**Background**

Fire brigades can't always get a hose or a ladder to a burning upper floor. The buyer, who equips brigades and sells aircraft ready to fly, needs a battery-powered fire-fighting hexacopter that carries dry powder up and blows it in at a window. Crews keep it in a van and look after it themselves.

**Goals**

- Payload 20 kg, counting the extinguishing equipment as well as the powder.
- At least 18 minutes of hover with full payload and a fifth of the charge left.
- Full thrust of at least 1.5 times the loaded weight.
- The powder must leave outside the circle swept by the rotors, and its flow must stop if control or power is lost.
- The pilot must see the fire, look straight down, and read the distance to a wall from 50 m.
- Once it stands filled on the ground, one person readies it and changes its packs without tools, with no hand force above 50 N.

**Constraints**

- 500 aircraft a year.
- Take-off mass up to 60 kg.
- Rotors turn within a 3.1 m circle.
- Stowed, it fits a space 1.3 m wide, 2.2 m long and 1.2 m high.
- It uses the buyer's battery packs: 22.8 V, 25 Ah, 208 x 89 x 63 mm, 2.56 kg each.
- The powder is driven by nitrogen at 12 bar. Valve and filling plug have the usual M30 x 1.5 extinguisher thread, and the powder is refilled on the aircraft.
- It works in rain, spray and powder dust.
- Works cost: aim for 12,000 euros without packs.

The designer's answer:

**What the mass asks of six rotors**

I start from mass. My budget is 34 kg with batteries and 7.5 kg for the empty powder equipment, so 41.5 kg before filling. With 12.5 kg of powder the payload is 20 kg and the aircraft weighs 54 kg.

The first material choice moves that figure. Carbon tubes and plates would hold the budget, but the cost aim speaks for thin 7075 tube and laser-cut sheet. In aluminium I estimate 43.6 kg empty, so 56.1 kg full. The limit is 60 kg, so I take the cheaper frame and size everything for 56 kg.

Each rotor then lifts 56.1 x 9.81 / 6 = 92 N. I choose 34-inch folding propellers, 864 mm across, with neighbouring axes 950 mm apart. The blades sweep a circle of 1,900 + 864 = 2,764 mm. I estimate 7.5 kW for hover at 54 kg. Power grows with thrust to the power 1.5, so 56 kg takes 7.9 kW. Six packs hold 3,420 Wh, and four fifths of that lasts 20.7 minutes. A 28-inch propeller needs about 21% more power and gives 17 minutes, which is too short. Forty-inch ones with the same tip gap would sweep 3.2 m, which is too wide. Four packs save 5 kg but last only 16 minutes.

The packs lie in two layers of three on the deck. Pairs in series give 45.6 V, and three pairs share the current.

The motor is a 110 rpm/V outrunner kit that drives the propeller directly. Hover at 54 kg takes about 4 N m, so 56 kg takes 4.2, against 4.3 rated. At its peak of 6.9 N m I expect 155 N. The rotor runs in two 6001 bearings. Nine vanes under the bell draw air up through the hollow hub and throw it down between the coils. The speed controller sits below, in a housing that also carries the motor, so the phase leads are short.

**Arms that lift holds shut**

Rigid arms can't pass a 1.3 m opening. Folded sideways toward each other, the rear arms would cross: each reaches about 600 mm from its hinge, and the hinges are only 492 mm apart. All turned the same way round, the slanted arms would reach 790 mm from the middle, which is too wide. Folded upward, they would be opened by lift, and the latch would have to hold 155 N x 0.542 m = 84 N m over 55 mm, or 1.5 kN.

So they fold down, about a pin 22.5 mm below the tube's axis. Lift then presses the upper faces of the joint together. The pin takes about 84 N m / 45 mm = 1.9 kN, which is 33 MPa in double shear of its 6 mm shank. The folded arm ends 100 mm above the floor, which is what the tall legs are for.

On the ground the latch must carry the arm, about 9 N m or 160 N. A cam lever pulls a link against a sprung bronze shoe with 460 N. I expect 230 N to remain after 0.3 mm of wear. The lever needs about 1 N m, or 28 N at its tip. Four disc springs press a friction washer in the hinge. That gives about 6 N m, which brakes a dropped arm and keeps a folded one down. Lifting an arm by its motor takes (9 + 6) / 0.542 = 28 N.

The arm's tubes, inside and outside the fold, are 40 x 1 mm. At the lowest rivet hole in the body socket, 682 mm from the rotor, peak lift bends it with 106 N m. That is about 100 MPa on the remaining section and perhaps three times as much at the hole's edge. 7075-T6 yields near 500 MPa, so it won't yield. Fatigue at that hole, from every take-off and the rotors' vibration, has still to be worked out before release.

**Powder ahead of the rotors**

The tank hangs on the centre line, so the aircraft stays level as it empties. It is 350 mm across and holds about 20 litres, enough for the powder with gas above it. At 12 bar the barrel carries 1.2 x 172.5 / 5 = 41 MPa, which would suit 5052 softened by welding, but the knee carries more and asks for 5083. A second neck on the crown lets the crew fill it where it hangs.

The nozzle's mouth is 1,470 mm ahead, about 100 mm outside the swept circle. A lance in the middle would cause no yaw, but the tank and camera are there. I hang it from the starboard legs, 215 mm off centre. A 6 mm throat at 12 bar gives about 45 N of recoil and 10 N m of yaw. Spread over six rotors, that adds 1.6 N m to three of them and takes it from the others: 5.8 N m at most, above the continuous rating but under the peak. How long the motors bear that must be worked out, and tried for a whole tank of powder. An 8 mm throat would ask for 7.0 N m and leave no control. The bought ball valve closes by a spring, and two switches in series must both be on to open it.

The legs are 35 x 1 mm tube, leaning out by 20.5 degrees to a 750 mm track. If one leg takes the whole 550 N, its foot stands 228 mm outside the rivet holes in the socket: 125 N m, or 168 MPa on the remaining section. At the holes' edges that comes near the yield point, so the bonded socket must share the load; a drop test has to show it. A rangefinder with a 100 m reach and the pilot's camera stand in front. Below them hangs a three-axis gimbal that tilts from 90 degrees down to 30 up.

**Making five hundred**

Plates, bands and brackets are laser-cut and bent, since the quantity doesn't pay for press tools. Parts needed by the thousand earn tooling. Both halves of the fold are milled from one extrusion, which therefore has a latch rib above and a hinge rib below. Root blocks and motor mounts have their own extrusions. Controller housings (3,000) and leg sockets (2,000) are die-cast, with draft along one pull. One mandrel spins both tank halves. The canopy is vacuum-formed ABS with 3 degrees of draft, because 500 a year is few for so large an injection mould. The nozzle and gimbal arms are printed in nylon.

Stators with their magnets, gimbal motors, controllers, valve, cameras, packs and carbon blades are bought.

**Leads, assembly and service**

Each arm has two 10 AWG power leads and a signal lead inside its tubes, laid in waves that give over 45 mm of slack for the fold. Two converters feed the flight controller and the radio, and either is enough. On one converter alone the radio would fall silent with it, so each has a diode in its 12 V output and its own lead to the radio.

With the packs plugged in, a stray command could start the motors beside the crew. A rocker switch in the rear wall, near the packs' plugs, keeps them dead. The flight controller is set to arm the motors only when it is on, and not to read it once they run, so it can't stop them in flight; to be tested.

The bottom plate comes first, with leg sockets, root blocks and boards, then the bands, the arms, the rubber plugs round their leads and the top plate. Legs, bars, lance and the tested tank follow. The propellers go on last. For service, four screws free the battery tray and open the bay, and a 24 mm hole in the arm passes the plug of a replaced speed controller.

**Check**

I missed three things, which the model that follows doesn't have: a second lock on the arms' latches, board sockets and plugs of a higher rating for the arms, and straps for the folded blades. All three hold up its release.

- Payload 20 kg: not shown yet. The calculated thrust carries it, but with hover at 4.2 of 4.3 N m. That margin is thin, so the motors' temperature is to be tested. Holding the aircraft to 54 kg would leave 10.4 kg of powder.
- Take-off mass: 56 kg by estimate, against 60 kg. That is too close to call met before it is weighed.
- Hover: 20.7 minutes calculated; to be tested.
- Thrust: 930 N against 550 N, or 1.69 times; to be tested.
- Rotor circle: met, 2.76 m of 3.1 m.
- Stowed size: met, about 1.07 x 1.94 x 0.99 m in a space of 1.3 x 2.2 x 1.2 m. The lance doesn't fold and sets the length.
- Outlet outside the rotors: met, by about 100 mm.
- Flow stops without power or control: the valve's spring shuts it when power or either switch drops out. The flight controller is set to drop both when the radio link is lost; to be tested, with powder.
- Sight and distance: met, straight down and 100 m rated for the 50 m asked.
- No tools, 50 N: no tools needed, and about 28 N for lever and arm; these and the pull of the packs' plugs are to be tested.
- Packs, threads and refilling in place: met. The tray takes six packs of 208 x 89 x 63 mm, valve and filling plug are M30 x 1.5, and the neck on the crown is filled where the tank hangs.
- 12 bar: met by calculation. I expect 65 MPa in the knee, and 89 when the relief valve opens at 16.5 bar. That is about the yield of 5052 where the welds of the lugs and the filling neck soften it, so the halves are spun from 5083, which yields near 125 MPa when soft and leaves a margin of 125 / 89 = 1.4. The tank must still be proof-tested, and the printed nozzle with it.
- Rain and dust: gasket, filters and sealed housings are there. The arms' folds have no seal, and their tubes would let water into the bay, so a slit rubber plug round the leads closes each tube there; to be tested. The motors draw unfiltered air past their coils, so their bearings must be bought sealed, and the motors run in spray and powder.
- 500 a year: the processes suit it.
- Cost: not costed. Parts and labour have to be priced against the 12,000 euros before release. The aluminium frame, shared extrusion, shared mandrel and formed canopy serve it.

Some weak spots remain. The latch has no second lock, since lift holds the joint shut in flight. At low thrust on the ground only the lever holds the arm up, so it needs a sprung catch that opens by hand. That need is missed: the catch's place, its spring and its way clear of the moving lever and link have to be worked out. Folded blades still swing with their rotor, so six straps must be added, one to tie each pair to its arm for transport. Each arm's board socket carries 29 A in hover, against 30 A rated, and on three arms about 47 A while the lance blows, which only its 90 A peak rating covers. Socket and plug must be of a type rated above 47 A continuous, whose plug still passes the 24 mm hole. That need is missed too: the type has to be found, and the power board laid out for its pins. There is no stop button: the handset disarms the motors, and the battery plugs isolate the packs.

design.py (build123d, millimetres) builds the pieces and their assembly, and ends with product, the parts list, where each made piece names the folder of its shop programs. Its other words: bodies: what moves as one, the first standing still; joins: how the copies of a body hold; joints: a tree, each at 0 in the pose drawn; stops: copies that meet at the end of a range; followers: pushed along until they touch; springs: their two ends; cables: drawn only; order: each copy with the way it comes from, and how far; show: about six seconds of the product at work; carries: the load of its use; yearly: how many are made in a year; spec: the ratings, loads, sizes and flows of such a product; drives: what moves each axis; tools: tool points with their payload; balances: it walks, flies, swims or balances. Part 1 of 4:

FILE: design.py
"""Fire-fighting hexacopter with folding arms, a dry-powder tank and a lance. The nose points to -y."""

import functools
import math
from typing import NamedTuple

from build123d import *


class Bore(NamedTuple):
    """A drilled hole: mouth, direction, diameter, depth, tapped depth, and whether it is reamed."""
    at: tuple
    along: tuple
    d: float
    depth: float
    thread: float = 0
    reamed: bool = False


def sin(degrees):
    return math.sin(math.radians(degrees))


def cos(degrees):
    return math.cos(math.radians(degrees))


def tan(degrees):
    return math.tan(math.radians(degrees))


def polar(r, degrees, z=0):
    return (r * cos(degrees), r * sin(degrees), z)


def four(x, y):
    return [(x, y), (-x, y), (-x, -y), (x, -y)]


def clipped_pin(d, grip, groove, width):
    """The profile of a headed pin with a running fit and a groove for a clip."""
    r, head, end = d / 2 - 0.02, d / 4 + 0.5, math.ceil(grip + 2.5)
    return [(0, -head), (0.75 * d, -head), (0.75 * d, 0), (r, 0), (r, grip), (groove / 2, grip), (groove / 2, grip + width), (r, grip + width),
            (r, end - LEAD), (r - LEAD, end), (0, end)]


PX, NX, PY, NY, UP, DOWN = (1, 0, 0), (-1, 0, 0), (0, 1, 0), (0, -1, 0), (0, 0, 1), (0, 0, -1)
SIDES = (1, -1)
CUT = Mode.SUBTRACT
PITCH = {3: 0.5, 4: 0.7, 5: 0.8, 6: 1, 10: 1, 30: 1.5}
BOND = 0.3  # play of a bonded tube in its socket: a glue line of 0.15
LEAD = 0.5  # lead-in chamfer

# ---- Skeleton
WHEELBASE = 1900
AXIS_Z = 722  # plane of the arms
ARM = 726  # body band to rotor axis
FOLD = 184  # body band to fold
ARM_ANGLES = (0, 65, 115, 180, 245, 295)
SIDE_ARMS = (0, 3)
TRACK, LEG_Y, LEG_LEAN, SKID_Z = 750, 120, 20.5, 21
ARMS = [Pos(polar(WHEELBASE / 2, 60 * k, AXIS_Z)) * Rot(0, 0, a) * Pos(-ARM, 0, 0) for k, a in enumerate(ARM_ANGLES)]
LEGS = [Pos(x, y, SKID_Z) * Rot(0, 0, 0 if x > 0 else 180) * Rot(0, -LEG_LEAN, 0) for x, y in four(TRACK / 2, LEG_Y)]
FRONT_LEGS, LANCE_LEGS, SPARE_LEGS = (2, 3), (1, 2), (0, 3)

ARM_D, LEG_D, SKID_D, RAIL_D, LANCE_D, MAST_D = 40, 35, 22, 16, 22, 8
TUBE_WALL, MAST_WALL = 1, 1.5

BELLY_Z, DECK_Z, PLATE_T = 691, 756, 2
FLOOR_Z, CEILING_Z = BELLY_Z + PLATE_T, DECK_Z - PLATE_T
BAND_T, BAND_R, FACET, BAND_SEAM, PLATE_INSET = 1.5, 10, 35, 0.5, 1.8
NOSE = (ARMS[1] * Pos(0, FACET)).position.Y  # half the body's length
VENT_X, VENT_Z, VENT = 28, 702, (14, 5)
FLANGE_D, FLANGE_T, FLANGE_PCD = 62, 4, 53
FLANGE_BOLTS = [polar(FLANGE_PCD / 2, a)[:2] for a in (90, 210, 330)]
BLOCK_W, BLOCK_L, BLOCK_VOID, BLOCK_SEAT = 55, 24, 37, 21
BLOCK_BOLTS = [(x, 22 * s) for x in (-11, -21) for s in SIDES]
BLOCK_HOLES = [Bore((x, y, z - AXIS_Z), way, 4, 9.5, 7.5) for z, way in ((FLOOR_Z, UP), (CEILING_Z, DOWN)) for x, y in BLOCK_BOLTS]
BLOCK_FACE_HOLES = [Bore((-BAND_T, y, z), NX, 4, 13, 10.5) for y, z in FLANGE_BOLTS]
PILLARS = [*four(146, 22), (0, 114), (0, -114)]
HATCH, DECK_WINDOW, DECK_WINDOW_Y, ACCESS_D = (278, 152), (150, 36), -146, 9
GROMMET_AT, GROMMET_D = (0, -80), 18
BELLY_FILTER, VENT_FILTER = (103, 102, 3), (72, 17, 2)  # keep spray and powder out of the bay

# ---- Arm socket, stub and fold
SLEEVE_D, SOCKET_L, SLEEVE_L, SLEEVE_SEAT, SLEEVE_VOID = 44, 50, 75, 63, 37
ARM_BORE = ARM_D + BOND
ARM_SOCKET = [(ARM_BORE / 2 + LEAD, 0), (FLANGE_D / 2, 0), (FLANGE_D / 2, FLANGE_T - LEAD), (FLANGE_D / 2 - LEAD, FLANGE_T),
              (SLEEVE_D / 2, FLANGE_T, 0.6), (SLEEVE_D / 2, SOCKET_L - LEAD), (SLEEVE_D / 2 - LEAD, SOCKET_L),
              (ARM_BORE / 2 + LEAD, SOCKET_L), (ARM_BORE / 2, SOCKET_L - LEAD), (ARM_BORE / 2, LEAD)]
PIVOT_Z, PIVOT_D, BUSH_D, KNUCKLE_R, RELIEF = -22.5, 6, 8, 7.5, 9
FORK_W, TONGUE_W, FORK_PLAY, VOID_FLOOR = 26, 12, 0.2, -14.5
RELIEF_Z = PIVOT_Z + RELIEF
# The pin's step slides in one cheek and draws the tongue against a friction washer on the other. Four nested disc springs press with
# 2.6 kN, which gives about 6 N m: a falling arm is braked before its stop, and a folded one stays down
FOLD_BUSH, FRICTION_WASHER = (12, 12, 1), (6.2, 15, 1)  # the bush's length, flange and flange's thickness
DISC_D, DISC_BORE, DISC_T, DISC_CONE, DISC_LAND = 12.5, 6.2, 0.7, 0.3, 0.5  # DIN 2093, series A
FOLD_DISCS, FOLD_CONE = 4, DISC_CONE / 4
FORK_SLOT = (-TONGUE_W / 2 - FRICTION_WASHER[2], TONGUE_W / 2 + FOLD_BUSH[2] + FORK_PLAY)
PIN_STEP, PIN_SHANK, PIN_END, PIN_HEAD, PIN_FLATS = (FORK_W - TONGUE_W) / 2 - FOLD_BUSH[2], FORK_W + 1, 36, 10, 8
FOLD_PIN = [(0, -3), (PIN_HEAD / 2, -3), (PIN_HEAD / 2, -0.5), (BUSH_D / 2 - 0.02, -0.5), (BUSH_D / 2 - 0.02, PIN_STEP), (PIVOT_D / 2 - 0.02, PIN_STEP),
            (PIVOT_D / 2 - 0.02, PIN_SHANK - 0.4), (2.5, PIN_SHANK), (2.5, PIN_END - LEAD), (2.5 - LEAD, PIN_END), (0, PIN_END)]
RIB_W, RIB_Z, RIB_STOCK, LUG_R, RIB_PAD = 16, 23, 40, 5.5, (30, 3)
LATCH_Z, LINK_X, LINK_SPAN, LATCH_PIN = 32, 12, 31, 4
LINK_T, LINK_H, LINK_IN, LINK_BACK = 2, 10, 16.4, 8.5
LINK_FOOT = LATCH_Z - math.sqrt(SLEEVE_D ** 2 - LINK_IN ** 2) / 2 - 0.02  # the link lies level, with its feet on the inner sleeve
CAM_R, CAM_THROW, CAM_PAST, CAM_ARC, CAM_FLAT = 6.5, 2, 20, 35, 5.3  # the cam stops 20 degrees past centre
CAM_X, CAM_Z = polar(CAM_THROW, CAM_PAST)[:2]
CATCH_T, CATCH_TOP, CATCH_ROOT = 5, 39, 3.2
# The cam lies in the hollow of a bronze shoe. Four disc springs in series, 4 high when free, draw the fold shut with 460 N, and with
# 230 N after 0.3 of wear; the arm's weight asks 160 N. The lever takes about 30 N to shut or lift
LATCH_DISCS, LATCH_CONE = 4, DISC_CONE / 2
LATCH_STACK = LATCH_DISCS * (DISC_T + LATCH_CONE)
SHOE_X, SHOE_Z, SHOE_TRAVEL = -CATCH_T - LATCH_STACK, LATCH_Z + CAM_Z, (-0.4, 0.35)
SHOE_T = SHOE_X - (LINK_X - LINK_SPAN + CAM_X + CAM_R)
SHOE_W, SHOE_R, SHOE_LIP, SHOE_STEM, SHOE_TOE = 12.5, 10, 1.2, 5, SHOE_Z - RIB_Z - 0.3  # the toe clocks it on the rib
SHOE_CLIP_AT = LATCH_STACK + CATCH_T - SHOE_TRAVEL[0]  # groove for a DIN 6799 clip of size 4
SHOE_HOLE = Bore((0, 0, SHOE_Z), NX, SHOE_STEM, CATCH_T + 2, reamed=True)
LEVER = [(CAM_X + CAM_R, CAM_Z - CAM_R, CAM_R), (CAM_X + CAM_R, CAM_Z + CAM_R * tan(CAM_ARC / 2), CAM_R),
         (CAM_X + CAM_R / cos(CAM_ARC) - (CAM_FLAT - CAM_Z) * tan(CAM_ARC), CAM_FLAT, 2), (-12, CAM_FLAT, 8), (-22, 13, 10),
         (-34, 13, 1.5), (-34, 9.5, 1.5), (-23.5, 9.5, 8), (-11, -2, 4), (-11, RIB_Z - LATCH_Z, 1.5), (-7, RIB_Z - LATCH_Z, 1.5),
         (-4, CAM_Z - CAM_R, 4)]
LEVER_OPEN, LEVER_END, LINK_OPEN, FOLD_DOWN = 90, 105, 42, 90
LINK_W = LINK_IN + 2 * LINK_T
LATCH_CLIP_AT = LINK_W + 0.35  # groove for a DIN 6799 clip of size 3.2
LINK_PIN = clipped_pin(LATCH_PIN, LATCH_CLIP_AT, 3.2, 0.65)
STUB_START, STUB_END = -BAND_T - BLOCK_SEAT, FOLD - SLEEVE_L + SLEEVE_SEAT
TUBE_START = FOLD + SLEEVE_L - SLEEVE_SEAT
RIVET_HOLE, RIVET_GRIP = 4.1, 4
# Blind rivets back up each bond: place along the arm, way out, radius under the head.
SOCKET_LOCKS = [(36, PY, SLEEVE_D / 2), (36, NY, SLEEVE_D / 2), (44, DOWN, SLEEVE_D / 2)]
SLEEVE_LOCKS = [(-50, PY, SLEEVE_D / 2), (-50, NY, SLEEVE_D / 2), (-69, DOWN, -PIVOT_Z)]

# ---- Motor mount and controller housing; x is measured from the rotor axis
MOUNT_D, MOUNT_BORE, MOUNT_START, CLAMP_START, SHELF_END, MOUNT_END = 44, ARM_D + 0.1, -85, -50, 35, 55
SHELF_W, SHELF_T, SHELF_Z, NECK_W, SADDLE_Z = 60, 3, 26, 30, 9
SLIT, JAW_W, JAW_L, JAW_Z, TOE_X, TOE_Z = 4, 18, 12, -31, 43, -38
PINCHES = [(-38, -26.5), (5, -26.5), (49, -32)]
MOUNT_LOCKS = [(x, way, MOUNT_D / 2) for x in (-36, 18) for way in (PY, NY)]
LEAD_X, LEAD_HOLE = -22, 24  # passes the XT90 plug of a speed controller that is changed
HOUSING_BOLTS = [(x, 26 * s) for x in (MOUNT_START + 5, SHELF_END - 5) for s in SIDES]
HOUSING_H, HOUSING_WALL, ROOF_T, HOOD_X, HOOD = 16, 2, 3, -73, (22, 42, 32)
DRAFT_OUT, DRAFT_IN = 1.5, 2.5
DRAIN_X, DRAIN_D = 40, 3  # lets water out of the tube through the mount's slit
# The phase leads rise through a grommet in the roof, under the motor
PHASE_X, PHASE_PITCH, PHASE_SLOT, PHASE_LIP = -39.5, 6, (20, 8), 1
HOUSING_HOLES = [Bore((x, y, 0), UP, 3, 10, 8) for x, y in HOUSING_BOLTS]
ESC_X, ESC = -29, (102, 38, 10)
CAP_R = (ARM_D - 2 * TUBE_WALL - BOND) / 2
END_CAP = [(0, 0), (17, 0), (17, -8), (CAP_R - LEAD, -8), (CAP_R, -8 + LEAD), (CAP_R, 0), (21, 0), (21, 2), (20, 3), (0, 3)]
CAP_WINDOW, CAP_SPOKE, CAP_RECESS = 15, 3, 1.5
STUB_LOCKS = SOCKET_LOCKS + [(FOLD + x, way, r) for x, way, r in SLEEVE_LOCKS]
TUBE_LOCKS = [(FOLD - x, way, r) for x, way, r in SLEEVE_LOCKS] + [(ARM + x, way, r) for x, way, r in MOUNT_LOCKS]

# ---- Motor, 110 rpm/V; z is measured from its foot
MOTOR_Z = SHELF_Z + HOUSING_H
MOTOR_R, RING_R, MAGNET_R, STATOR_R, STATOR_BORE, STATOR_Z, STACK = 51, 49, 46.5, 46, 60, 11, 16
TEETH, POLES = 36, 42
SHAFT_D, BEARING_D, BEARING_W, SPACER_L = 12, 28, 8, 7  # seats for 6001 bearings
BEARING_Z = (6, 6 + BEARING_W + SPACER_L)
LIP_Z = BEARING_Z[1] + BEARING_W
PILOT_D, FOOT_PCD, FOOT_T, HUB_PCD, HUB_PILOT, RIM_Z, BELL_TOP = 34, 50, 4, 28, 16, 31, 45.5
SEAT_R = BEARING_D / 2 - 0.01  # N7
CIRCLIP_D, CIRCLIP_W, CIRCLIP_Z = 29.4, 1.3, BEARING_Z[0] - 1.35  # groove for a DIN 472 ring, 28 x 1.2
MOTOR_BASE = [(SEAT_R + LEAD, -2), (PILOT_D / 2 - 0.03 - LEAD, -2), (PILOT_D / 2 - 0.03, -2 + LEAD), (PILOT_D / 2 - 0.03, 0),
              (STATOR_R, 0), (STATOR_R, FOOT_T), (32, FOOT_T, 1), (32, STATOR_Z), (STATOR_BORE / 2 - 0.02, STATOR_Z),
              (STATOR_BORE / 2 - 0.02, STATOR_Z + STACK - LEAD), (STATOR_BORE / 2 - 0.02 - LEAD, STATOR_Z + STACK),
              (17, STATOR_Z + STACK), (17, LIP_Z + 2), (12, LIP_Z + 2), (12, LIP_Z), (SEAT_R, LIP_Z), (SEAT_R, -2 + LEAD)]
FOOT_HOLES = [Bore(polar(FOOT_PCD / 2, 45 + 90 * k), UP, 4, 11, 8.5) for k in range(4)]
# Air enters by four channels under the base, rises through the hub's windows, and is thrown by the bell's vanes down between the coils
HUB_WINDOW_R, HUB_WINDOW, AIR_WAY, AIR_WAY_H, HUB_WEB_Z = 22.5, (19, 9), (18, 43), 5, 13
VANES, VANE_T, VANE_ROOT, VANE_FLOORS = 9, 2, 19, ((30, 36), (38, 34), (45.5, 32.5))  # each floor's outer radius and height
FLUX_RING = [(RING_R + 0.3, 6), (MOTOR_R - LEAD, 6), (MOTOR_R, 6 + LEAD), (MOTOR_R, RIM_Z), (RING_R + LEAD, RIM_Z), (RING_R, RIM_Z - LEAD), (RING_R, 6.3)]
BELL = [(SHAFT_D / 2, LIP_Z + SPACER_L), (VANE_ROOT, LIP_Z + SPACER_L), (VANE_ROOT, RIM_Z), (MAGNET_R, RIM_Z), (MAGNET_R, 27.5),
        (RING_R - 0.02 - LEAD, 27.5), (RING_R - 0.02, 28), (RING_R - 0.02, RIM_Z), (MOTOR_R, RIM_Z), (MOTOR_R, 33.5, 1), (27, 38.5), (21, 40, 1), (20, BELL_TOP),
        (SHAFT_D / 2 + LEAD, BELL_TOP), (SHAFT_D / 2, BELL_TOP - LEAD)]
HUB_BOLTS = [polar(HUB_PCD / 2, 45 + 90 * k)[:2] for k in range(4)]
BELL_HOLES = [Bore((x, y, BELL_TOP), DOWN, 4, 12.5, 11) for x, y in HUB_BOLTS]
JOURNAL_R, PRESS_R, SHAFT_FOOT = SHAFT_D / 2 - 0.005, SHAFT_D / 2 + 0.02, BEARING_Z[0] + 0.6
SHAFT = [(0, SHAFT_FOOT), (JOURNAL_R - LEAD, SHAFT_FOOT), (JOURNAL_R, SHAFT_FOOT + LEAD), (JOURNAL_R, LIP_Z + SPACER_L), (PRESS_R, LIP_Z + SPACER_L + LEAD),
         (PRESS_R, BELL_TOP), (HUB_PILOT / 2 - 0.02, BELL_TOP), (HUB_PILOT / 2 - 0.02, BELL_TOP + 2.5), (HUB_PILOT / 2 - 0.02 - LEAD, BELL_TOP + 3), (0, BELL_TOP + 3)]
SHAFT_HOLE = Bore((0, 0, SHAFT_FOOT), UP, 5, 15, 12)
SHAFT_WASHER_T, LOCK_WASHER_T = 2, 1.8  # the washer clamps the inner rings and stays clear of the shaft's foot
SHAFT_SCREW_Z = BEARING_Z[0] - SHAFT_WASHER_T - LOCK_WASHER_T
INNER_SPACER = [(6.1, 0), (8, 0), (8, SPACER_L), (6.1, SPACER_L)]
OUTER_SPACER = [(12, 0), (13.9, 0), (13.9, SPACER_L), (12, SPACER_L)]

# ---- Folding propeller, with bought carbon/epoxy blades
PROP_D, BLADE_PIVOT, ROOT_R, ROOT_T, WASHER_T = 864, 36, 15, 4.4, 1
# A bush spreads the blade's pull, 2.2 kN at full speed; it is shorter than the root, so the washers clamp the blade
BLADE_BUSH = (6.1, 12, ROOT_T - 0.4)
BLADE_BOLT = (6, 12, 9.5)  # an ISO 7379 shoulder screw, whose plain shank bears in both ears: diameter, length, thread's length
YOKE_T, HUB_PLATE_T, PEDESTAL = 4, 3, 17
YOKE_H = YOKE_T + ROOT_T + 2 * WASHER_T
BLADE_SWING = (-96, 101)
# distance from the pivot, leading edge, trailing edge, pitch angle, thickness, edge thickness, rise
BLADE = [(14, ROOT_R, -ROOT_R, 0, ROOT_T, ROOT_T, 0), (32, 18, -20, 9, 4.4, 3, 0), (62, 23, -39, 16, 4.4, 1.2, 0), (100, 28, -59, 17, 4.4, 1, 1),
         (160, 31, -58, 13, 4.2, 1, 1), (250, 29, -45, 9, 3.8, 1, 2), (340, 25, -32, 7, 3, 1, 2), (PROP_D / 2 - BLADE_PIVOT, 20, -24, 6, 2.2, 1, 3)]

# ---- Landing gear; z is measured along the leg from the skid's axis
LEG_TOP = (BELLY_Z - SKID_Z) / cos(LEG_LEAN)
LEG_FOOT, TEE_TOP, TEE_D, TEE_LOCK = 16, 48, 39, 36
LEG_BORE = LEG_D + BOND
TEE = [(0, -14), (12, -14, 2), (TEE_D / 2, 10, 10), (TEE_D / 2, TEE_TOP - LEAD), (TEE_D / 2 - LEAD, TEE_TOP), (LEG_BORE / 2 + LEAD, TEE_TOP),
       (LEG_BORE / 2, TEE_TOP - LEAD), (LEG_BORE / 2, LEG_FOOT), (0, LEG_FOOT)]
TEE_HOLES = [Bore((0, -TEE_D / 2, 0), PY, SKID_D + BOND, TEE_D), Bore((-TEE_D / 2, 0, TEE_LOCK), PX, RIVET_HOLE, 6)]
CUP_L, CUP_SEAT, CUP_D, CUP_CORE, CUP_FLANGE, CUP_LOCK = 75, 55, 40, 33.6, 6, -65
CUP_EARS = [polar(33, 0), polar(30, 120), polar(30, 240)]
CUP_LOCK_R = CUP_D / 2 + (CUP_L + CUP_LOCK) * tan(1)
SKID_L, FOOT_D, FOOT_L = 710, 2 * SKID_Z, 105
CLAMP_W, CLAMP_WALL, CLAMP_BOLT, CLAMP_JAWS = 16, 2.5, 27, 14
CLAMP_SLIT = 0.5  # the jaws squeeze the leg, then go solid; a blind rivet gives each clamp its height and angle
BAR_STATION, LANCE_STATION, RAIL_STATION = 578, 386, 276
BAR_BOLT, LANCE_BOLT, RAIL_BOLT = [(LEGS[0] * Pos(-CLAMP_BOLT, CLAMP_JAWS / 2, s)).position for s in (BAR_STATION, LANCE_STATION, RAIL_STATION)]
EYE_D, EYE_T, EYE_NECK, EYE_FLOOR, EYE_END = 19, 8, 10, 14, 36
RAIL_EYE = [(0, -5), (4.5, -5), (EYE_D / 2, 8), (EYE_D / 2, EYE_END - 0.3), (EYE_D / 2 - 0.3, EYE_END), ((RAIL_D + BOND) / 2 + LEAD, EYE_END),
            ((RAIL_D + BOND) / 2, EYE_END - LEAD), ((RAIL_D + BOND) / 2, EYE_FLOOR), (0, EYE_FLOOR)]
EYE_HOLE = Bore((0, EYE_T / 2, 0), NY, 4, 11, 9.5)

# ---- Cross bars, bridge and tank
BAR_T, BAR_IN, BAR_OUT, BRIDGE_BOLT_X, SHELF_BOLT_X = 8, 156, 174, 46, 30
BAR_Z = BAR_BOLT.Z - BAR_T / 2
BAR_HOLES = [h for s in SIDES for h in (Bore((s * BAR_BOLT.X, -BAR_BOLT.Y, BAR_T / 2), NY, 4, 15, 12.5),
                                        Bore((s * BRIDGE_BOLT_X, -BAR_OUT, BAR_T / 2), PY, 4.5, 20),
                                        Bore((s * SHELF_BOLT_X, -(BAR_IN + BAR_OUT) / 2, 0), UP, 4, 11, 9.5))]
BRIDGE_W, BRIDGE_T, BRIDGE_Z, BRIDGE_FOOT, BRIDGE_LIP, BRIDGE_LIP_L = 108, 3, 612, 545, 18, 280
BRIDGE_WINDOWS, BRIDGE_WINDOW, BRIDGE_HOLE = four(29, 88), (30, 104), 4.5
BRIDGE_SLOTS, BRIDGE_SLOT = [(26 * s, z) for s in SIDES for z in (572, 591)], (36, 11)
# At 12 bar the wall bears 65 MPa in the knee, where the lugs are welded on, and 89 when the relief valve opens; soft 5083 yields near 125
TANK_R, TANK_H, TANK_WALL, TANK_Z, TANK_HOLE = 175, 146, 5, 408, 40
CROWN_AT, CROWN_SLOPE, CROWN_R, KNEE_R = 57, 21, 195, 82
BOSS_H, BOSS_R, PORT_Z = BRIDGE_Z - BRIDGE_T - TANK_Z - TANK_H, 22, 26
TANK_BOSS = [(6, -TANK_WALL), (TANK_HOLE / 2 - 0.7, -TANK_WALL), (TANK_HOLE / 2 - 0.2, LEAD - TANK_WALL), (TANK_HOLE / 2 - 0.2, 0), (29, 0), (29, 4),
             (BOSS_R, 4, 2), (BOSS_R, BOSS_H - LEAD), (BOSS_R - LEAD, BOSS_H), (0, BOSS_H), (0, PORT_Z + 8), (6, PORT_Z + 8)]
BOSS_HOLES = [Bore(polar(15, 45 + 90 * k, BOSS_H), DOWN, 6, 18, 15) for k in range(4)]
BOSS_PORTS = [Bore(polar(BOSS_R, a, PORT_Z), polar(-1, a), 10, 19, 11) for a in (90, 0, 180)]  # M10 x 1 for DIN 158 taper stubs, with sealant
NECK_H, NECK_THREAD = 20, 30  # M30 x 1.5 extinguisher neck with a seat for a 30 x 2 O-ring
TANK_NECK = [(17.6, -NECK_H), (BOSS_R - LEAD, -NECK_H), (BOSS_R, LEAD - NECK_H), (BOSS_R, -4, 2), (29, -4), (29, 0), (TANK_HOLE / 2 - 0.2, 0),
             (TANK_HOLE / 2 - 0.2, TANK_WALL - LEAD), (TANK_HOLE / 2 - 0.7, TANK_WALL), (NECK_THREAD / 2, TANK_WALL),
             (NECK_THREAD / 2, 1.5 - NECK_H), (17.6, 1.5 - NECK_H)]
FILLER_R, FILLER_ANGLE = 106, 20  # a second neck on the crown, through which the tank is filled where it hangs
FILLER = Rot(0, 0, -FILLER_ANGLE) * Pos(FILLER_R, 0, (FILLER_R - CROWN_AT) * tan(CROWN_SLOPE)) * Rot(0, -CROWN_SLOPE, 0)
FILLER_HOLE = Bore(tuple(FILLER.position), (-sin(CROWN_SLOPE) * cos(FILLER_ANGLE), sin(CROWN_SLOPE) * sin(FILLER_ANGLE), cos(CROWN_SLOPE)), TANK_HOLE, 8)
# Four lugs on the tank's shoulder take the bridge's screws, so the tank hangs from both cross bars and can't sway
TANK_LUG_T, TANK_LUG_Y, TANK_LUG_TOP = 8, (120, BAR_IN - BRIDGE_T), 5
TANK_LUG_HOLE = Bore((TANK_LUG_Y[1], 0, TANK_LUG_T / 2), NX, 4, 14, 11.5)
VALVE_Z, BALL_Z, BARB_Z, BARB_L, WAY_D = TANK_Z - TANK_H - NECK_H, -26, -46, 16, 10

# ---- Lance
LANCE_DROP, HANGER_T, HANGER_BOLT = 53, 12, 19
LANCE_X, LANCE_Z = -LANCE_BOLT.X, LANCE_BOLT.Z - LANCE_DROP
LANCE_TAIL, ELBOW, ELBOW_ROLL, ELBOW_TAIL, HOSE_D, HOSE_BORE = 322, 16, 8, 13, 18, 12
HOSE_BEND = 75  # no tighter than a DN12 pressure hose may go
LANCE_TIP = -1370  # puts the nozzle's mouth 100 outside the swept circle
NOZZLE_D, NOZZLE_SEAT, NOZZLE_THROAT, NOZZLE_L, NOZZLE_MOUTH = 27, 45, 45, 100, (17, 7.5)
# The throat is the narrowest point of the way: it forms the jet, and holds the recoil to 45 N and its yaw to 10 N m
THROAT_D, JET_MOUTH = 6, (7, 3.2)
SIGHT_Y, SIGHT_OFFSET, SIGHT_LEAN, SIGHT_D, SIGHT_L, SIGHT_SLEEVE = -290, 30, 38, 30, 100, 29

# ---- Sensor head and gimbal
CAMERA_SHELF_T, HEAD_Y, HEAD = 3, -268, (76, 76, 45)
HEAD_BOLTS = [(x, HEAD_Y + y) for x, y in four(26, 26)]
PAN_Y, DAMPERS, DAMPER_H, DAMPER_NECK = -260, four(49, 43), 22, 7
GIMBAL_Z = BAR_Z - 2 * CAMERA_SHELF_T - DAMPER_H
DRIVE_D, DRIVE_H, DRIVE_BOLT, DRIVE_BORE = 34, 20, 10, 9
LOOP_R, LOOP_Z = 10, CAMERA_SHELF_T + DAMPER_H / 2  # a slack loop of the lead lets the gimbal float on its dampers
SLIP_RING = (-5, -14)  # its two faces in a gimbal motor
CRANK_REACH, CRANK_DROP, CRANK_T, CRANK_W = 52, 66, 8, 34
BARREL_D, BARREL_BORE, BARREL_BACK, BARREL_FRONT, BARREL_WALL = 58, 50, 40, 28, 4
BARREL_SIDE = CRANK_REACH - DRIVE_H

# ---- Canopy
RIM, CREASE_Z, ROOF_Z, CANOPY_WALL, CANOPY_R, CANOPY_DRAFT = DECK_Z + 2.7, 810, 904, 2, 6, 3
FACET_LEANS = (19, 26, 23, 26, 19, 15) * 2
RIDGE_X, ROOF_SLOPE = 112, 20.5
CHANNEL_W, CHANNEL_Z, CHANNEL_FLANK, CHANNEL_END, CHANNEL_FALL = 106, 890, 42, 128, 45
HINGE_X, HINGE_L, HINGE_R, HINGE_BOLTS, CANOPY_OPEN = 96, 42, 2.5, ((-13, 9), (13, 9)), 136
HINGE_Z = DECK_Z + 0.5
HOOK_Z, HOOK_L, HOOK_T, HOOK_OPEN = 738, 32, 2.5, 90
HOOK_STOP = (-20, -10.75)
STUD = [(0, 0), (4.5, 0), (4.5, 1), (2.5, 1), (2.5, 8), (2, 8.5), (0, 8.5)]
STUD_HOLE = Bore((0, 0, 0), UP, 3, 6.5, 5)
GASKET_IN, GASKET_W, GASKET_T = 0.2, 7, 4

# ---- Antennas
MAST_ALONG, MAST_OUT, MAST_FOOT, MAST_BASE, MAST_SEAT, MAST_LEAD = 20, 18, 728, (27, 22, 54), 26, 12
MAST_BUSH = (MAST_D, 14, 24)  # rubber: the mast's first mode lies near 22 Hz, damped, and well under the rotors' 37 to 57 Hz
PUCK_Z, PUCK_D = 990, 60
MAST_HOLES = [Bore((MAST_OUT, 0, MAST_BASE[2]), DOWN, MAST_BUSH[1], MAST_SEAT), Bore((MAST_OUT, 0, MAST_BASE[2]), DOWN, 6.8, 48),
              Bore((0, 0, MAST_LEAD), PX, 6, MAST_OUT + 1), *[Bore((0, 0, z), PX, 4, 12.5, 10.5) for z in (4.5, 20)]]
MAST_POST, MAST_POST_BOLTS = (15, 25), [(-11.5, 7 * s) for s in SIDES]  # takes the mast's screws between the plates
WHIP_X, WHIP_Y, WHIP_L, WHIP_CLAMP_W, WHIP_BOLT, WHIP_SEAT = 94, 37, 160, 18, 27, -14

# ---- Batteries and electronics
PACK, STACKS = (89, 208, 63), (-89, 0, 89)
TRAY_T, TRAY_L, TRAY_IN, TRAY_LIP, TRAY_TAB = 1.5, 308, 106.1, 14, (20, 84)
MAT, TAB_PAD = (260, 200, 1), (18, 68, 3)
PACK_Z = DECK_Z + TRAY_T + MAT[2]
STRAP_Y, STRAP_W, STRAP_T = 60, 25, 1.5
STRAP_X = STACKS[-1] + PACK[0] / 2
OUTLETS = [(34 * k - 85, 138) for k in range(6)]
PACK_LEADS = [(-85, 1), (-57, 0), (-20, 0), (17, 1), (57, 0), (85, 1)]  # where each outlet's leads leave their pack, and its layer
PLUG, POLE, PIN_HOLE = (22, 11), 5.5, 3.8  # XT90 plugs of the arms
PACK_PLUG, PACK_POLE, PACK_PIN_HOLE, OUTLET_BOLT = (31, 14), 7.5, 7, 12.5  # QS8 plugs of the packs
PLUG_L, PACK_PLUG_L, OUTLET_L = 16, 20, 14
POWER_BOARD, POWER_Z, POWER_BOLTS = (130, 130, 2.4), FLOOR_Z + 20, four(58, 59)
ARM_PORT_Y = (0, 25, 25, 0, -25, -25)
PACK_PORT_X, POLES_IN, BOARD_R = (-34, 0, 34), 24.6, 3
VALVE_BOARD, VALVE_BOARD_AT, VALVE_BOLTS = (80, 40, 1.6), (60, -99), four(35, 15)
# boxed units on the bottom plate: middle and size
CONTROLLER, BUS_HUB, RADIO = ((0, -148), (76, 46, 16)), ((-54, -96), (64, 34, 14)), ((-162, 66), (84, 44, 16))
CONVERTER_12, CONVERTERS_5 = ((165, -62), (50, 30, 14)), [((x, y), (50, 30, 14)) for x, y in ((-165, -62), (165, 62))]
PAD_T = 3
PACK_LEAD, POWER_LEAD, SIGNAL_LEAD, LINER_D, LINER_L, LONG_LINER_L = 6.3, 4.8, 3, 5, 4, 17  # 8 AWG, 10 AWG
SIGNAL_Z = 11  # the signal lead's height above an arm's axis
SWITCH_AT, SWITCH_D, SWITCH_L = (100, 729), 20, 20  # arming switch in the rear wall: place across and height, hole, depth


# ---- Modelling helpers; those that add or cut work on the part that is being built
def rounded(points, radii, close=False):
    """Lines through the points, with an arc of the given radius at each corner."""
    points, ends = [Vector(p) for p in points], []
    for k, (p, r) in enumerate(zip(points, radii)):
        if not r:
            ends.append((p, None, p))
            continue
        back, on = (points[k - 1] - p).normalized(), (points[(k + 1) % len(points)] - p).normalized()
        half = back.get_angle(on) / 2
        ends.append((p + back * (r / tan(half)), p + (back + on).normalized() * (r / sin(half) - r), p + on * (r / tan(half))))
    edges = []
    for k, (start, middle, end) in enumerate(ends):
        if middle is not None:
            edges.append(Edge.make_three_point_arc(start, middle, end))
        following = ends[(k + 1) % len(ends)][0]
        if (close or k < len(ends) - 1) and (following - end).length > 1e-6:
            edges.append(Edge.make_line(end, following))
    return edges


def outline(corners):
    """A face from corners (x, y) or (x, y, radius)."""
    face = Face(Wire(rounded([c[:2] for c in corners], [c[2] if len(c) > 2 else 0 for c in corners], close=True)))
    return face if face.normal_at().Z > 0 else -face


def both_sides(corners):
    """The corners of a right half, followed by those of the left."""
    return [*corners, *[(-c[0], *c[1:]) for c in reversed(corners)]]


def turn(profile):
    revolve(Plane.XZ * outline(profile), Axis.Z)


def block(x, y, z, mode=Mode.ADD):
    with Locations((sum(x) / 2, sum(y) / 2, sum(z) / 2)):
        Box(*[abs(b - a) for a, b in (x, y, z)], mode=mode)


def span(width, middle=0):
    return (middle - width / 2, middle + width / 2)


def rod(at, along, d, length, mode=Mode.ADD):
    with Locations(Plane(at, z_dir=along)):
        Cylinder(d / 2, length, align=(Align.CENTER, Align.CENTER, Align.MIN), mode=mode)


def lead_in(at, along, d):
    with Locations(Plane(at, z_dir=along)):
        Cone(d / 2 + LEAD, d / 2 - LEAD, 2 * LEAD, align=(Align.CENTER, Align.CENTER, Align.MIN), mode=CUT)


def drill(holes):
    for h in holes:
        rod(h.at, h.along, h.d - PITCH[h.d] if h.thread else h.d, h.depth, CUT)
        if h.thread:
            rod(h.at, h.along, h.d, h.thread, CUT)


def lock_holes(locks):
    return [Bore(tuple(Vector(x, 0, 0) + Vector(way) * r), tuple(-Vector(way)), RIVET_HOLE, 6) for x, way, r in locks]


def pinch_holes(at, along, jaws):
    """A clearance hole in the near jaw and a thread in the far one; the screw takes 0.5 N m."""
    middle = Vector(at)
    return [Bore(tuple(middle - Vector(along) * jaws / 2), along, 4.5, jaws / 2),
            Bore(tuple(middle + Vector(along) * jaws / 2), tuple(-Vector(along)), 4, jaws / 2 + 1, jaws / 2 - 0.5)]


def spot(frame, *point):
    return tuple((frame * Pos(*point)).position)


def heading(frame, way):
    return tuple((frame * Pos(way)).position - frame.position)


def plan(inset=0):
    """The twelve corners of the body, anticlockwise from the port arm."""
    corners = [Vector(spot(arm, 0, s * FACET, -AXIS_Z)) for arm in ARMS for s in (-1, 1)]
    corners, result = corners[1:] + corners[:1], []
    for k, p in enumerate(corners):
        back, on = (corners[k - 1] - p).normalized(), (corners[(k + 1) % 12] - p).normalized()
        q = p + (back + on).normalized() * (inset / sin(back.get_angle(on) / 2))
        result.append((q.X, q.Y))
    return result


def plan_face(inset):
    return outline([(*p, BAND_R - inset) for p in plan(inset)])


def facet(k, along, z, inset=0):
    """A frame on the body's side that starts at corner k, with x pointing outward."""
    a, b = Vector(plan(inset)[k]), Vector(plan(inset)[(k + 1) % 12])
    run = (b - a).normalized()
    return Plane(a + run * along + Vector(0, 0, z), x_dir=(run.Y, -run.X, 0), z_dir=UP).location


FOLDS = [arm * Pos(FOLD, 0, 0) for arm in ARMS]
TIPS = [arm * Pos(ARM, 0, 0) for arm in ARMS]
MOTORS = [tip * Pos(0, 0, MOTOR_Z) for tip in TIPS]
CUPS = [leg * Pos(0, 0, LEG_TOP) for leg in LEGS]
CUP_FACE = Rot(0, LEG_LEAN, 0)  # the belly, as the leg socket sees it
MAST = facet(0, MAST_ALONG, MAST_FOOT)
HINGES = [Pos(s * HINGE_X, -NOSE - HINGE_R, HINGE_Z) for s in SIDES]
HOOK = Plane((0, NOSE, HOOK_Z), x_dir=NX, z_dir=PY).location
SWITCH = Plane((SWITCH_AT[0], NOSE, SWITCH_AT[1]), x_dir=NX, z_dir=PY).location
CANOPY_LEAN = Rot(-CANOPY_DRAFT, 0, 0)
STUD_AT = Pos(0, NOSE, HINGE_Z) * Rot(CANOPY_DRAFT, 0, 0) * Pos(0, 0, HOOK_Z + HOOK_L - HINGE_Z) * Rot(-90, 0, 0)


# ---- Centre frame
def frame_bolts():
    return [spot(arm, x, y, 0)[:2] for arm in ARMS for x, y in BLOCK_BOLTS] + [spot(MAST, *p)[:2] for p in MAST_POST_BOLTS] + PILLARS


def leg_bolts():
    return [spot(cup * CUP_FACE, *ear)[:2] for cup in CUPS for ear in CUP_EARS]


def make_bottom_plate():
    with BuildPart() as plate:
        with BuildSketch():
            add(plan_face(PLATE_INSET))
            with Locations(frame_bolts()):
                Circle(2.25, mode=CUT)
            with Locations(leg_bolts()):
                Circle(2.75, mode=CUT)
            with Locations(POWER_BOLTS + [spot(Pos(VALVE_BOARD_AT), *p)[:2] for p in VALVE_BOLTS]):
                Circle(1.7, mode=CUT)
            with Locations(GROMMET_AT):
                Circle(GROMMET_D / 2, mode=CUT)
            with GridLocations(14, 1, 7, 1):  # cooling air leaves under the power board
                SlotOverall(90, 7, rotation=90, mode=CUT)
        extrude(amount=PLATE_T)
    return plate.part


def make_top_plate():
    with BuildPart() as plate:
        with BuildSketch():
            add(plan_face(PLATE_INSET))
            with Locations(frame_bolts()):
                Circle(2.25, mode=CUT)
            RectangleRounded(*HATCH, 5, mode=CUT)
            with Locations((0, DECK_WINDOW_Y)):
                RectangleRounded(*DECK_WINDOW, 12, mode=CUT)
            with Locations(OUTLETS):
                RectangleRounded(PACK_PLUG[0] + 0.5, PACK_PLUG[1] + 0.5, 1, mode=CUT)
            with Locations([(x, y + s * OUTLET_BOLT) for x, y in OUTLETS for s in SIDES]):
                Circle(1.6, mode=CUT)
            # A driver reaches the screws of the leg sockets and the valve board
            with Locations(leg_bolts() + [spot(Pos(VALVE_BOARD_AT), *p)[:2] for p in VALVE_BOLTS]):
                Circle(ACCESS_D / 2, mode=CUT)
        extrude(amount=PLATE_T)
    return plate.part


def root_block_section():
    low, high, half = FLOOR_Z - AXIS_Z, CEILING_Z - AXIS_Z, BLOCK_W / 2
    with BuildSketch() as section:
        add(outline(both_sides([(11, low + 5, 2), (16, low, 1), (half, low, 1), (half, -9, 1), (half - 4, -5, 2), (half - 4, 12, 2),
                                (half, 18, 1), (half, high, 1), (16, high, 1), (14, high - 9, 2), (8, high - 9, 2), (6, high, 1)])))
        Circle(BLOCK_VOID / 2, mode=CUT)
    return section.sketch


def make_root_block():
    with BuildPart() as root:
        extrude(Plane.YZ.offset(-BAND_T) * root_block_section(), BLOCK_L, dir=NX)
        rod((-BAND_T, 0, 0), NX, ARM_BORE, BLOCK_SEAT, CUT)
        lead_in((-BAND_T, 0, 0), NX, ARM_BORE)
        drill(BLOCK_HOLES + BLOCK_FACE_HOLES)
    return root.part


def band_line(front, inset):
    """Corners of one band, from seam to seam; the seams lie behind the side arms"""
    corners = [Vector(plan(inset)[k % 12]) for k in (range(4, 14) if front else range(6))]
    ends = [(a + b) / 2 + (b - a).normalized() * BAND_SEAM / 2 for a, b in (corners[:2], corners[:-3:-1])]
    return [(ends[0].X, ends[0].Y, 0), *[(p.X, p.Y, BAND_R - inset) for p in corners[1:-1]], (ends[1].X, ends[1].Y, 0)]


def band_holes(front):
    holes = []
    for k in (3, 4, 5, 0) if front else (1, 2):
        holes += [Bore(spot(ARMS[k], 0, y, z), heading(ARMS[k], NX), d, 3) for y, z, d in [(0, 0, ARM_D + 1), *[(*p, 4.5) for p in FLANGE_BOLTS]]]
    if not front:
        return holes + [Bore(spot(HOOK, 0, 0), NY, 5.4, 3), Bore(spot(HOOK, *HOOK_STOP), NY, 4.2, 3), Bore(spot(SWITCH, 0, 0), NY, SWITCH_D, 3)]
    holes += [Bore(spot(hinge, x, HINGE_R, -z), PY, 4.2, 3) for hinge in HINGES for x, z in HINGE_BOLTS]
    return holes + [Bore(spot(MAST, *h.at), heading(MAST, NX), 4.5 if h.thread else LINER_D, 3) for h in MAST_HOLES[2:]]


def band(front):
    with BuildPart() as sheet:
        with BuildSketch(Plane.XY.offset(BELLY_Z)):
            add(outline(band_line(front, 0) + band_line(front, BAND_T)[::-1]))
        extrude(amount=DECK_Z - BELLY_Z)
        drill(band_holes(front))
        if front:
            with BuildSketch(Plane.XZ.offset(NOSE)):
                with Locations([(s * VENT_X, VENT_Z) for s in SIDES]):
                    SlotOverall(*VENT, rotation=90)
            extrude(amount=-BAND_T, mode=CUT)
    return sheet.part


def make_front_band():
    return band(True)


def make_rear_band():
    return band(False)


def tray_edge():
    """The upper edge of a lip, with a tab that keeps each stack's upper pack."""
    half, high = TRAY_TAB[0] / 2, TRAY_TAB[1]
    tabs = [(x + u, z, 5) for x in STACKS for u, z in ((-half, TRAY_LIP), (-half, high), (half, high), (half, TRAY_LIP))]
    return [(-TRAY_L / 2, TRAY_LIP, 3), *tabs, (TRAY_L / 2, TRAY_LIP, 3)]


def make_battery_tray():
    with BuildPart() as tray:
        with BuildSketch(Plane.YZ):
            half = [(TRAY_IN + TRAY_T, 0, 2 * TRAY_T), (TRAY_IN + TRAY_T, TRAY_TAB[1]), (TRAY_IN, TRAY_TAB[1]), (TRAY_IN, TRAY_T, TRAY_T)]
            add(outline(both_sides(half)))
        extrude(amount=TRAY_L / 2, both=True)
        with BuildSketch(Plane.XZ):
            add(outline([(TRAY_L / 2, 0), (-TRAY_L / 2, 0), *tray_edge()]))
        extrude(amount=TRAY_L, both=True, mode=Mode.INTERSECT)
        with BuildSketch():
            with Locations(PILLARS[:4]):
                Circle(2.25)
            with Locations(four(STRAP_X + 2, STRAP_Y)):
                RectangleRounded(5, STRAP_W + 4, 1.5)
            with GridLocations(28, 62, 9, 3):
                SlotOverall(50, 16, rotation=90)
        extrude(amount=TRAY_T, mode=CUT)
    return tray.part


# ---- Canopy
@functools.cache
def canopy_core():
    """The sharp-edged facets, one edge radius inside the skin."""
    with BuildPart() as core:
        block(span(600), span(600), (RIM - 30, ROOF_Z - CANOPY_R))
        inset = CANOPY_R / cos(CANOPY_DRAFT) + (CREASE_Z - HINGE_Z) * tan(CANOPY_DRAFT)
        for k, upper in enumerate(FACET_LEANS):
            crease = facet(k, 0, CREASE_Z, inset)
            for lean in (CANOPY_DRAFT, upper):
                split(bisect_by=Plane(crease.position, z_dir=heading(crease, (cos(lean), 0, sin(lean)))), keep=Keep.BOTTOM)
        for s in SIDES:
            split(bisect_by=Plane((s * RIDGE_X, 0, ROOF_Z - CANOPY_R), z_dir=(s * sin(ROOF_SLOPE), 0, cos(ROOF_SLOPE))), keep=Keep.BOTTOM)
    return core.part


def canopy_channel(inset):
    """The channel along the roof, which falls away at both ends."""
    with BuildPart() as channel:
        half, run = CHANNEL_W / 2 + inset / sin(CHANNEL_FLANK), 40 / tan(CHANNEL_FLANK)
        with BuildSketch(Plane.XZ):
            add(outline(both_sides([(half - run, CHANNEL_Z - 40), (half + run, CHANNEL_Z + 40)])))
        extrude(amount=NOSE + 20, both=True)
        end, floor = CHANNEL_END - inset * tan(CHANNEL_FALL / 2), CHANNEL_Z - inset
        with BuildSketch(Plane.YZ):
            add(outline(both_sides([(end, floor, CANOPY_R - inset), (end + 38, floor - 38 * tan(CHANNEL_FALL)), (end + 38, ROOF_Z + 10)])))
        extrude(amount=NOSE, both=True, mode=Mode.INTERSECT)
    return channel.part


def canopy_body(inset):
    with BuildPart() as body:
        add(canopy_core())
        offset(amount=CANOPY_R - inset, kind=Kind.ARC)
        add(canopy_channel(inset), mode=CUT)
    return body.part


def canopy_holes():
    holes = [Bore(spot(hinge * CANOPY_LEAN, x, HINGE_R - 0.5, z), heading(CANOPY_LEAN, PY), 3.4, 5) for hinge in HINGES for x, z in HINGE_BOLTS]
    return holes + [Bore(spot(STUD_AT, 0, 0, 0.5), heading(STUD_AT, DOWN), 3.4, 5)]


def make_canopy():
    with BuildPart() as canopy:
        add(canopy_body(0))
        split(bisect_by=Plane.XY.offset(RIM))
        add(canopy_body(CANOPY_WALL), mode=CUT)
        drill(canopy_holes())
    return canopy.part


def make_gasket():
    with BuildPart() as gasket:
        with BuildSketch():
            add(plan_face(GASKET_IN))
            add(plan_face(GASKET_W), mode=CUT)
        extrude(amount=GASKET_T)
    return gasket.part


def make_canopy_hook():
    with BuildPart() as hook:
        with BuildSketch():
            add(outline([(7, -14, 5), (7, HOOK_L - 3.5, 1), (2, HOOK_L - 2.7), (-2.5, HOOK_L - 2.7, 2.4), (-2.5, HOOK_L + 2.8, 2.4), (2, HOOK_L + 2.8),
                         (7, HOOK_L + 4, 1), (7, HOOK_L + 9, 2), (-8, HOOK_L + 9, 6), (-8, -14, 5)]))
            Circle(2.6, mode=CUT)
        extrude(amount=HOOK_T)
    return hook.part


def make_canopy_stud():
    with BuildPart() as stud:
        turn(STUD)
        drill([STUD_HOLE])
    return stud.part


# ---- Arms
def tube(d, wall, start, end, holes=(), plane=Plane.YZ):
    with BuildPart() as length:
        with BuildSketch(plane.offset(start)):
            Circle(d / 2)
            Circle(d / 2 - wall, mode=CUT)
        extrude(amount=end - start)
        drill(holes)
    return length.part


def stub_holes(side):
    return lock_holes(STUB_LOCKS) + [Bore((WHIP_X, ARM_D / 2, 0), NY, LINER_D, 4)] * side


def arm_tube_holes():
    return lock_holes(TUBE_LOCKS) + [Bore((ARM + LEAD_X, 0, ARM_D / 2), DOWN, LEAD_HOLE, 8), Bore((ARM + DRAIN_X, 0, -ARM_D / 2), UP, DRAIN_D, 3)]


def make_stub():
    return tube(ARM_D, TUBE_WALL, STUB_START + 0.5, STUB_END, stub_holes(False))


def make_side_stub():
    return tube(ARM_D, TUBE_WALL, STUB_START + 0.5, STUB_END, stub_holes(True))


def make_arm_tube():
    return tube(ARM_D, TUBE_WALL, TUBE_START, ARM + MOUNT_END, arm_tube_holes())


def arm_socket_holes():
    return lock_holes(SOCKET_LOCKS) + [Bore((0, y, z), PX, 4.5, FLANGE_T + 1) for y, z in FLANGE_BOLTS]


def make_arm_socket():
    with BuildPart() as socket:
        with BuildSketch(Plane.ZX):
            add(outline(ARM_SOCKET))
        revolve(axis=Axis.X)
        drill(arm_socket_holes())
    return socket.part


def sleeve_section():
    """One extrusion serves both halves of the fold: a ring with a latch rib above and a hinge rib below."""
    with BuildSketch() as section:
        Circle(SLEEVE_D / 2)
        add(outline(both_sides([(RIB_W / 2, 0), (RIB_W / 2, RIB_STOCK, 0.5)])))
        Circle(SLEEVE_VOID / 2, mode=CUT)
        add(outline(both_sides([(FORK_W / 2, PIVOT_Z - RELIEF - 1, 0.5), (FORK_W / 2, VOID_FLOOR)])))
    return section.sketch


def sleeve(latch):
    """A half of the fold, its face at x = 0; latch: the corners of what stands on its upper rib."""
    heel, nose = PIVOT_Z - RELIEF, KNUCKLE_R * tan(22.5)
    pad_x, pad_z = RIB_PAD[0] - SLEEVE_L, RIB_Z + RIB_PAD[1]
    side = [(0, PIVOT_Z + KNUCKLE_R), *latch, (pad_x + RIB_PAD[1], RIB_Z, LUG_R), (pad_x, pad_z, 1), (-SLEEVE_L, pad_z),
            (-SLEEVE_L, PIVOT_Z), (-24, PIVOT_Z, 8), (-13, heel, 3),
            (KNUCKLE_R, heel, KNUCKLE_R), (KNUCKLE_R, PIVOT_Z + nose, 5), (nose, PIVOT_Z + KNUCKLE_R)]
    with BuildPart() as half:
        extrude(Plane.YZ.offset(-SLEEVE_L) * sleeve_section(), SLEEVE_L + RELIEF)
        with BuildSketch(Plane.XZ):
            add(outline(side))
        extrude(amount=SLEEVE_D, both=True, mode=Mode.INTERSECT)
        rod((-SLEEVE_L, 0, 0), PX, ARM_BORE, SLEEVE_SEAT, CUT)
        lead_in((-SLEEVE_L, 0, 0), PX, ARM_BORE)
        drill(lock_holes(SLEEVE_LOCKS))
    return half.part


FORK_HOLES = [Bore((0, FORK_W / 2, PIVOT_Z), NY, d, depth, reamed=True) for d, depth in ((BUSH_D, PIN_STEP + 1), (PIVOT_D, FORK_W + 1))]
TONGUE_HOLES = [Bore((0, -TONGUE_W / 2, PIVOT_Z), PY, BUSH_D, TONGUE_W + 1, reamed=True), Bore((-LINK_X, -RIB_W / 2, LATCH_Z), PY, LATCH_PIN, RIB_W + 1, reamed=True)]
LEVER_HOLE = Bore((0, 0, RIB_W / 2), DOWN, LATCH_PIN, RIB_W + 1, reamed=True)
LINK_HOLES = [Bore((x, LINK_IN / 2 + LINK_T, 0), NY, LATCH_PIN, LINK_IN + 3 * LINK_T, reamed=True) for x in (0, -LINK_SPAN)]


def make_inner_sleeve():
    with BuildPart() as fork:
        add(sleeve([(0, CATCH_TOP), (-CATCH_T, CATCH_TOP), (-CATCH_T, RIB_Z, CATCH_ROOT)]))
        block(span(2 * RELIEF), FORK_SLOT, (-SLEEVE_D, 0), CUT)
        with BuildSketch(Plane.YZ.offset(-RELIEF)):
            for s in SIDES:  # room for the pin's head, springs and nut
                add(outline([(s * FORK_W / 2, -SLEEVE_D), (s * SLEEVE_D, -SLEEVE_D), (s * SLEEVE_D, RELIEF_Z), (s * FORK_W / 2, RELIEF_Z, 2.6)]))
        extrude(amount=2 * RELIEF, mode=CUT)
        drill([*FORK_HOLES, SHOE_HOLE])
        lead_in(*FORK_HOLES[0][:3])
    return fork.part


def make_outer_sleeve():
    near, far, top = LUG_R - LINK_X, -LUG_R - LINK_X, LATCH_Z + LUG_R
    with BuildPart() as tongue:
        add(sleeve([(0, RIB_Z), (near, RIB_Z, LUG_R), (near, top, LUG_R), (far, top, LUG_R), (far, RIB_Z, LUG_R)]))
        for s in SIDES:
            block(span(2 * RELIEF), (s * TONGUE_W / 2, s * SLEEVE_D), (-SLEEVE_D, RELIEF_Z), CUT)
        drill(TONGUE_HOLES)
        lead_in(*TONGUE_HOLES[0][:3])
    return tongue.part


def make_fold_pin():
    with BuildPart() as pin:
        turn(FOLD_PIN)
        for s in SIDES:
            block((s * PIN_FLATS / 2, s * PIN_HEAD), span(PIN_HEAD), (FOLD_PIN[1][1], FOLD_PIN[2][1]), CUT)
    return pin.part


def make_latch_pin():
    with BuildPart() as pin:
        turn(LINK_PIN)
    return pin.part

def link_side(end):
    """A cheek of the latch link about its pivot, running on to x = end."""
    r = LINK_H / 2
    foot = [(-LINK_SPAN - r, -LINK_FOOT, 2), (-LINK_SPAN + 2, -LINK_FOOT, 2), (-LINK_SPAN + 2 * r, -r, 4)]
    return [(end, r), (-LINK_SPAN - r, r, r), *foot, (r, -r, r - 1), (r, 0, 0.5), (end, 0)]


def make_latch_link():
    inner, outer, tip = LINK_IN / 2, LINK_IN / 2 + LINK_T, -LINK_SPAN - LINK_H
    with BuildPart() as link:
        with BuildSketch():
            half = [(LINK_BACK + LINK_T, outer, 2 * LINK_T), (tip, outer, 0), (tip, inner, 0), (LINK_BACK, inner, LINK_T)]
            add(outline(half + [(x, -y, r) for x, y, r in reversed(half)]))
        extrude(amount=2 * LINK_H, both=True)
        with BuildSketch(Plane.XZ):
            add(outline(link_side(LINK_BACK + 2 * LINK_T)))
        extrude(amount=LINK_IN, both=True, mode=Mode.INTERSECT)
        drill(LINK_HOLES)
    return link.part


def make_latch_lever():
    with BuildPart() as lever:
        with BuildSketch():
            add(outline(LEVER))
        extrude(amount=RIB_W / 2, both=True)
        drill([LEVER_HOLE])
    return lever.part


def shoe_stem():
    """The stem's profile from the head's back: a guide for the springs, whose end is the stop, a running fit, and the clip's groove."""
    guide, r, end = LATCH_STACK - SHOE_TRAVEL[1], SHOE_STEM / 2 - 0.02, math.ceil(SHOE_CLIP_AT + 2)
    return [(DISC_BORE / 2 - 0.1, 0), (DISC_BORE / 2 - 0.1, guide), (r, guide), (r, SHOE_CLIP_AT), (2, SHOE_CLIP_AT), (2, SHOE_CLIP_AT + 0.75),
            (r, SHOE_CLIP_AT + 0.75), (r, end - LEAD), (r - LEAD, end), (0, end)]


def make_latch_shoe():
    with BuildPart() as shoe:
        with BuildSketch():
            add(outline(both_sides([(SHOE_W / 2, -SHOE_TOE, 1), (SHOE_W / 2, DISC_D / 2, 1)])))
        extrude(amount=-SHOE_T - SHOE_LIP)
        rod((-SHOE_W, 0, -SHOE_T - SHOE_R), PX, 2 * SHOE_R, 2 * SHOE_W, CUT)
        turn([(0, 0), *shoe_stem()])
    return shoe.part


def mount_section():
    with BuildSketch() as section:
        Circle(MOUNT_D / 2)
        add(outline(both_sides([(NECK_W / 2, 0), (NECK_W / 2, SHELF_Z - SHELF_T), (SHELF_W / 2, SHELF_Z - SHELF_T, 0.5), (SHELF_W / 2, SHELF_Z, 0.5)])))
        add(outline(both_sides([(JAW_W / 2, TOE_Z, 2), (JAW_W / 2, 0)])))
        Circle(MOUNT_BORE / 2, mode=CUT)
    return section.sketch


SHELF_HOLES = [Bore((x, y, SHELF_Z), DOWN, 3.4, SHELF_T + 1) for x, y in HOUSING_BOLTS] + [Bore((LEAD_X, 0, SHELF_Z), DOWN, LEAD_HOLE, 12)]


def mount_cross_holes():
    return lock_holes(MOUNT_LOCKS) + [h for x, z in PINCHES for h in pinch_holes((x, 0, z), PY, JAW_W)]


def make_motor_mount():
    with BuildPart() as mount:
        extrude(Plane.YZ.offset(MOUNT_START) * mount_section(), MOUNT_END - MOUNT_START)
        block((MOUNT_START, CLAMP_START), span(SHELF_W), (TOE_Z, SADDLE_Z), CUT)
        block((MOUNT_START, TOE_X), span(SHELF_W), (TOE_Z, JAW_Z), CUT)
        for (near, _), (far, _) in zip(PINCHES, PINCHES[1:]):  # the jaws stand only round their screws
            block((near + JAW_L / 2, far - JAW_L / 2), span(SHELF_W), (TOE_Z, -MOUNT_D / 2), CUT)
        block((SHELF_END, MOUNT_END), span(SHELF_W), (MOUNT_D / 2, SHELF_Z), CUT)
        block((MOUNT_START, MOUNT_END), span(SLIT), (TOE_Z, 0), CUT)
        drill(SHELF_HOLES + mount_cross_holes())
    return mount.part


def make_end_cap():
    with BuildPart() as cap:
        turn(END_CAP)
        with BuildSketch(Plane.XY.offset(END_CAP[-1][1])) as windows:
            Circle(CAP_WINDOW)
            with PolarLocations(CAP_WINDOW / 2, 3, start_angle=180):
                Rectangle(CAP_WINDOW + 1, CAP_SPOKE, mode=CUT)
            fillet(windows.vertices(), 2.5)
        extrude(amount=-CAP_RECESS, mode=CUT)
    return cap.part


def housing_skin():
    with BuildPart() as skin:
        with BuildSketch():
            with Locations(((MOUNT_START + SHELF_END) / 2, 0)):
                RectangleRounded(SHELF_END - MOUNT_START, SHELF_W, 4)
        extrude(amount=HOUSING_H, taper=DRAFT_OUT)
        with BuildSketch():
            with Locations((HOOD_X, 0)):
                RectangleRounded(*HOOD[:2], 5)
        extrude(amount=HOOD[2], taper=DRAFT_OUT)
        fillet(skin.edges().group_by(Axis.Z)[-1], 2.5)
    return skin.part


def housing_room():
    """The hollow, drawn in at each corner round a screw boss."""
    x0, x1, y, boss = MOUNT_START + HOUSING_WALL, SHELF_END - HOUSING_WALL, SHELF_W / 2 - HOUSING_WALL, 6.5
    half = [(x1, y - boss, 2), (x1 - boss, y - boss, 3), (x1 - boss, y, 2), (x0 + boss, y, 2), (x0 + boss, y - boss, 3), (x0, y - boss, 2)]
    with BuildPart() as room:
        with BuildSketch():
            add(outline(half + [(x, -y, r) for x, y, r in reversed(half)]))
        extrude(amount=HOUSING_H - ROOF_T, taper=DRAFT_IN)
        fillet(room.edges().group_by(Axis.Z)[-1], 0.8)
        with BuildSketch():
            with Locations((HOOD_X, 0)):
                RectangleRounded(HOOD[0] - 3, HOOD[1] - 3, 4)
        extrude(amount=HOOD[2] - HOUSING_WALL, taper=DRAFT_IN)
        fillet(room.edges().group_by(Axis.Z)[-1], 1.5)
    return room.part


ROOF_HOLES = [Bore((*h.at[:2], HOUSING_H), DOWN, 4.5, ROOF_T + 1) for h in FOOT_HOLES]


def make_controller_housing():
    with BuildPart() as housing:
        add(housing_skin())
        add(housing_room(), mode=CUT)
        with BuildSketch(Plane.XY.offset(HOUSING_H)):
            Circle(PILOT_D / 2)
            with Locations((PHASE_X, 0)):
                SlotOverall(*PHASE_SLOT, rotation=90)
        extrude(amount=-ROOF_T - 1, mode=CUT)
        lead_in((0, 0, HOUSING_H), DOWN, PILOT_D)
        drill(HOUSING_HOLES + ROOF_HOLES)
    return housing.part
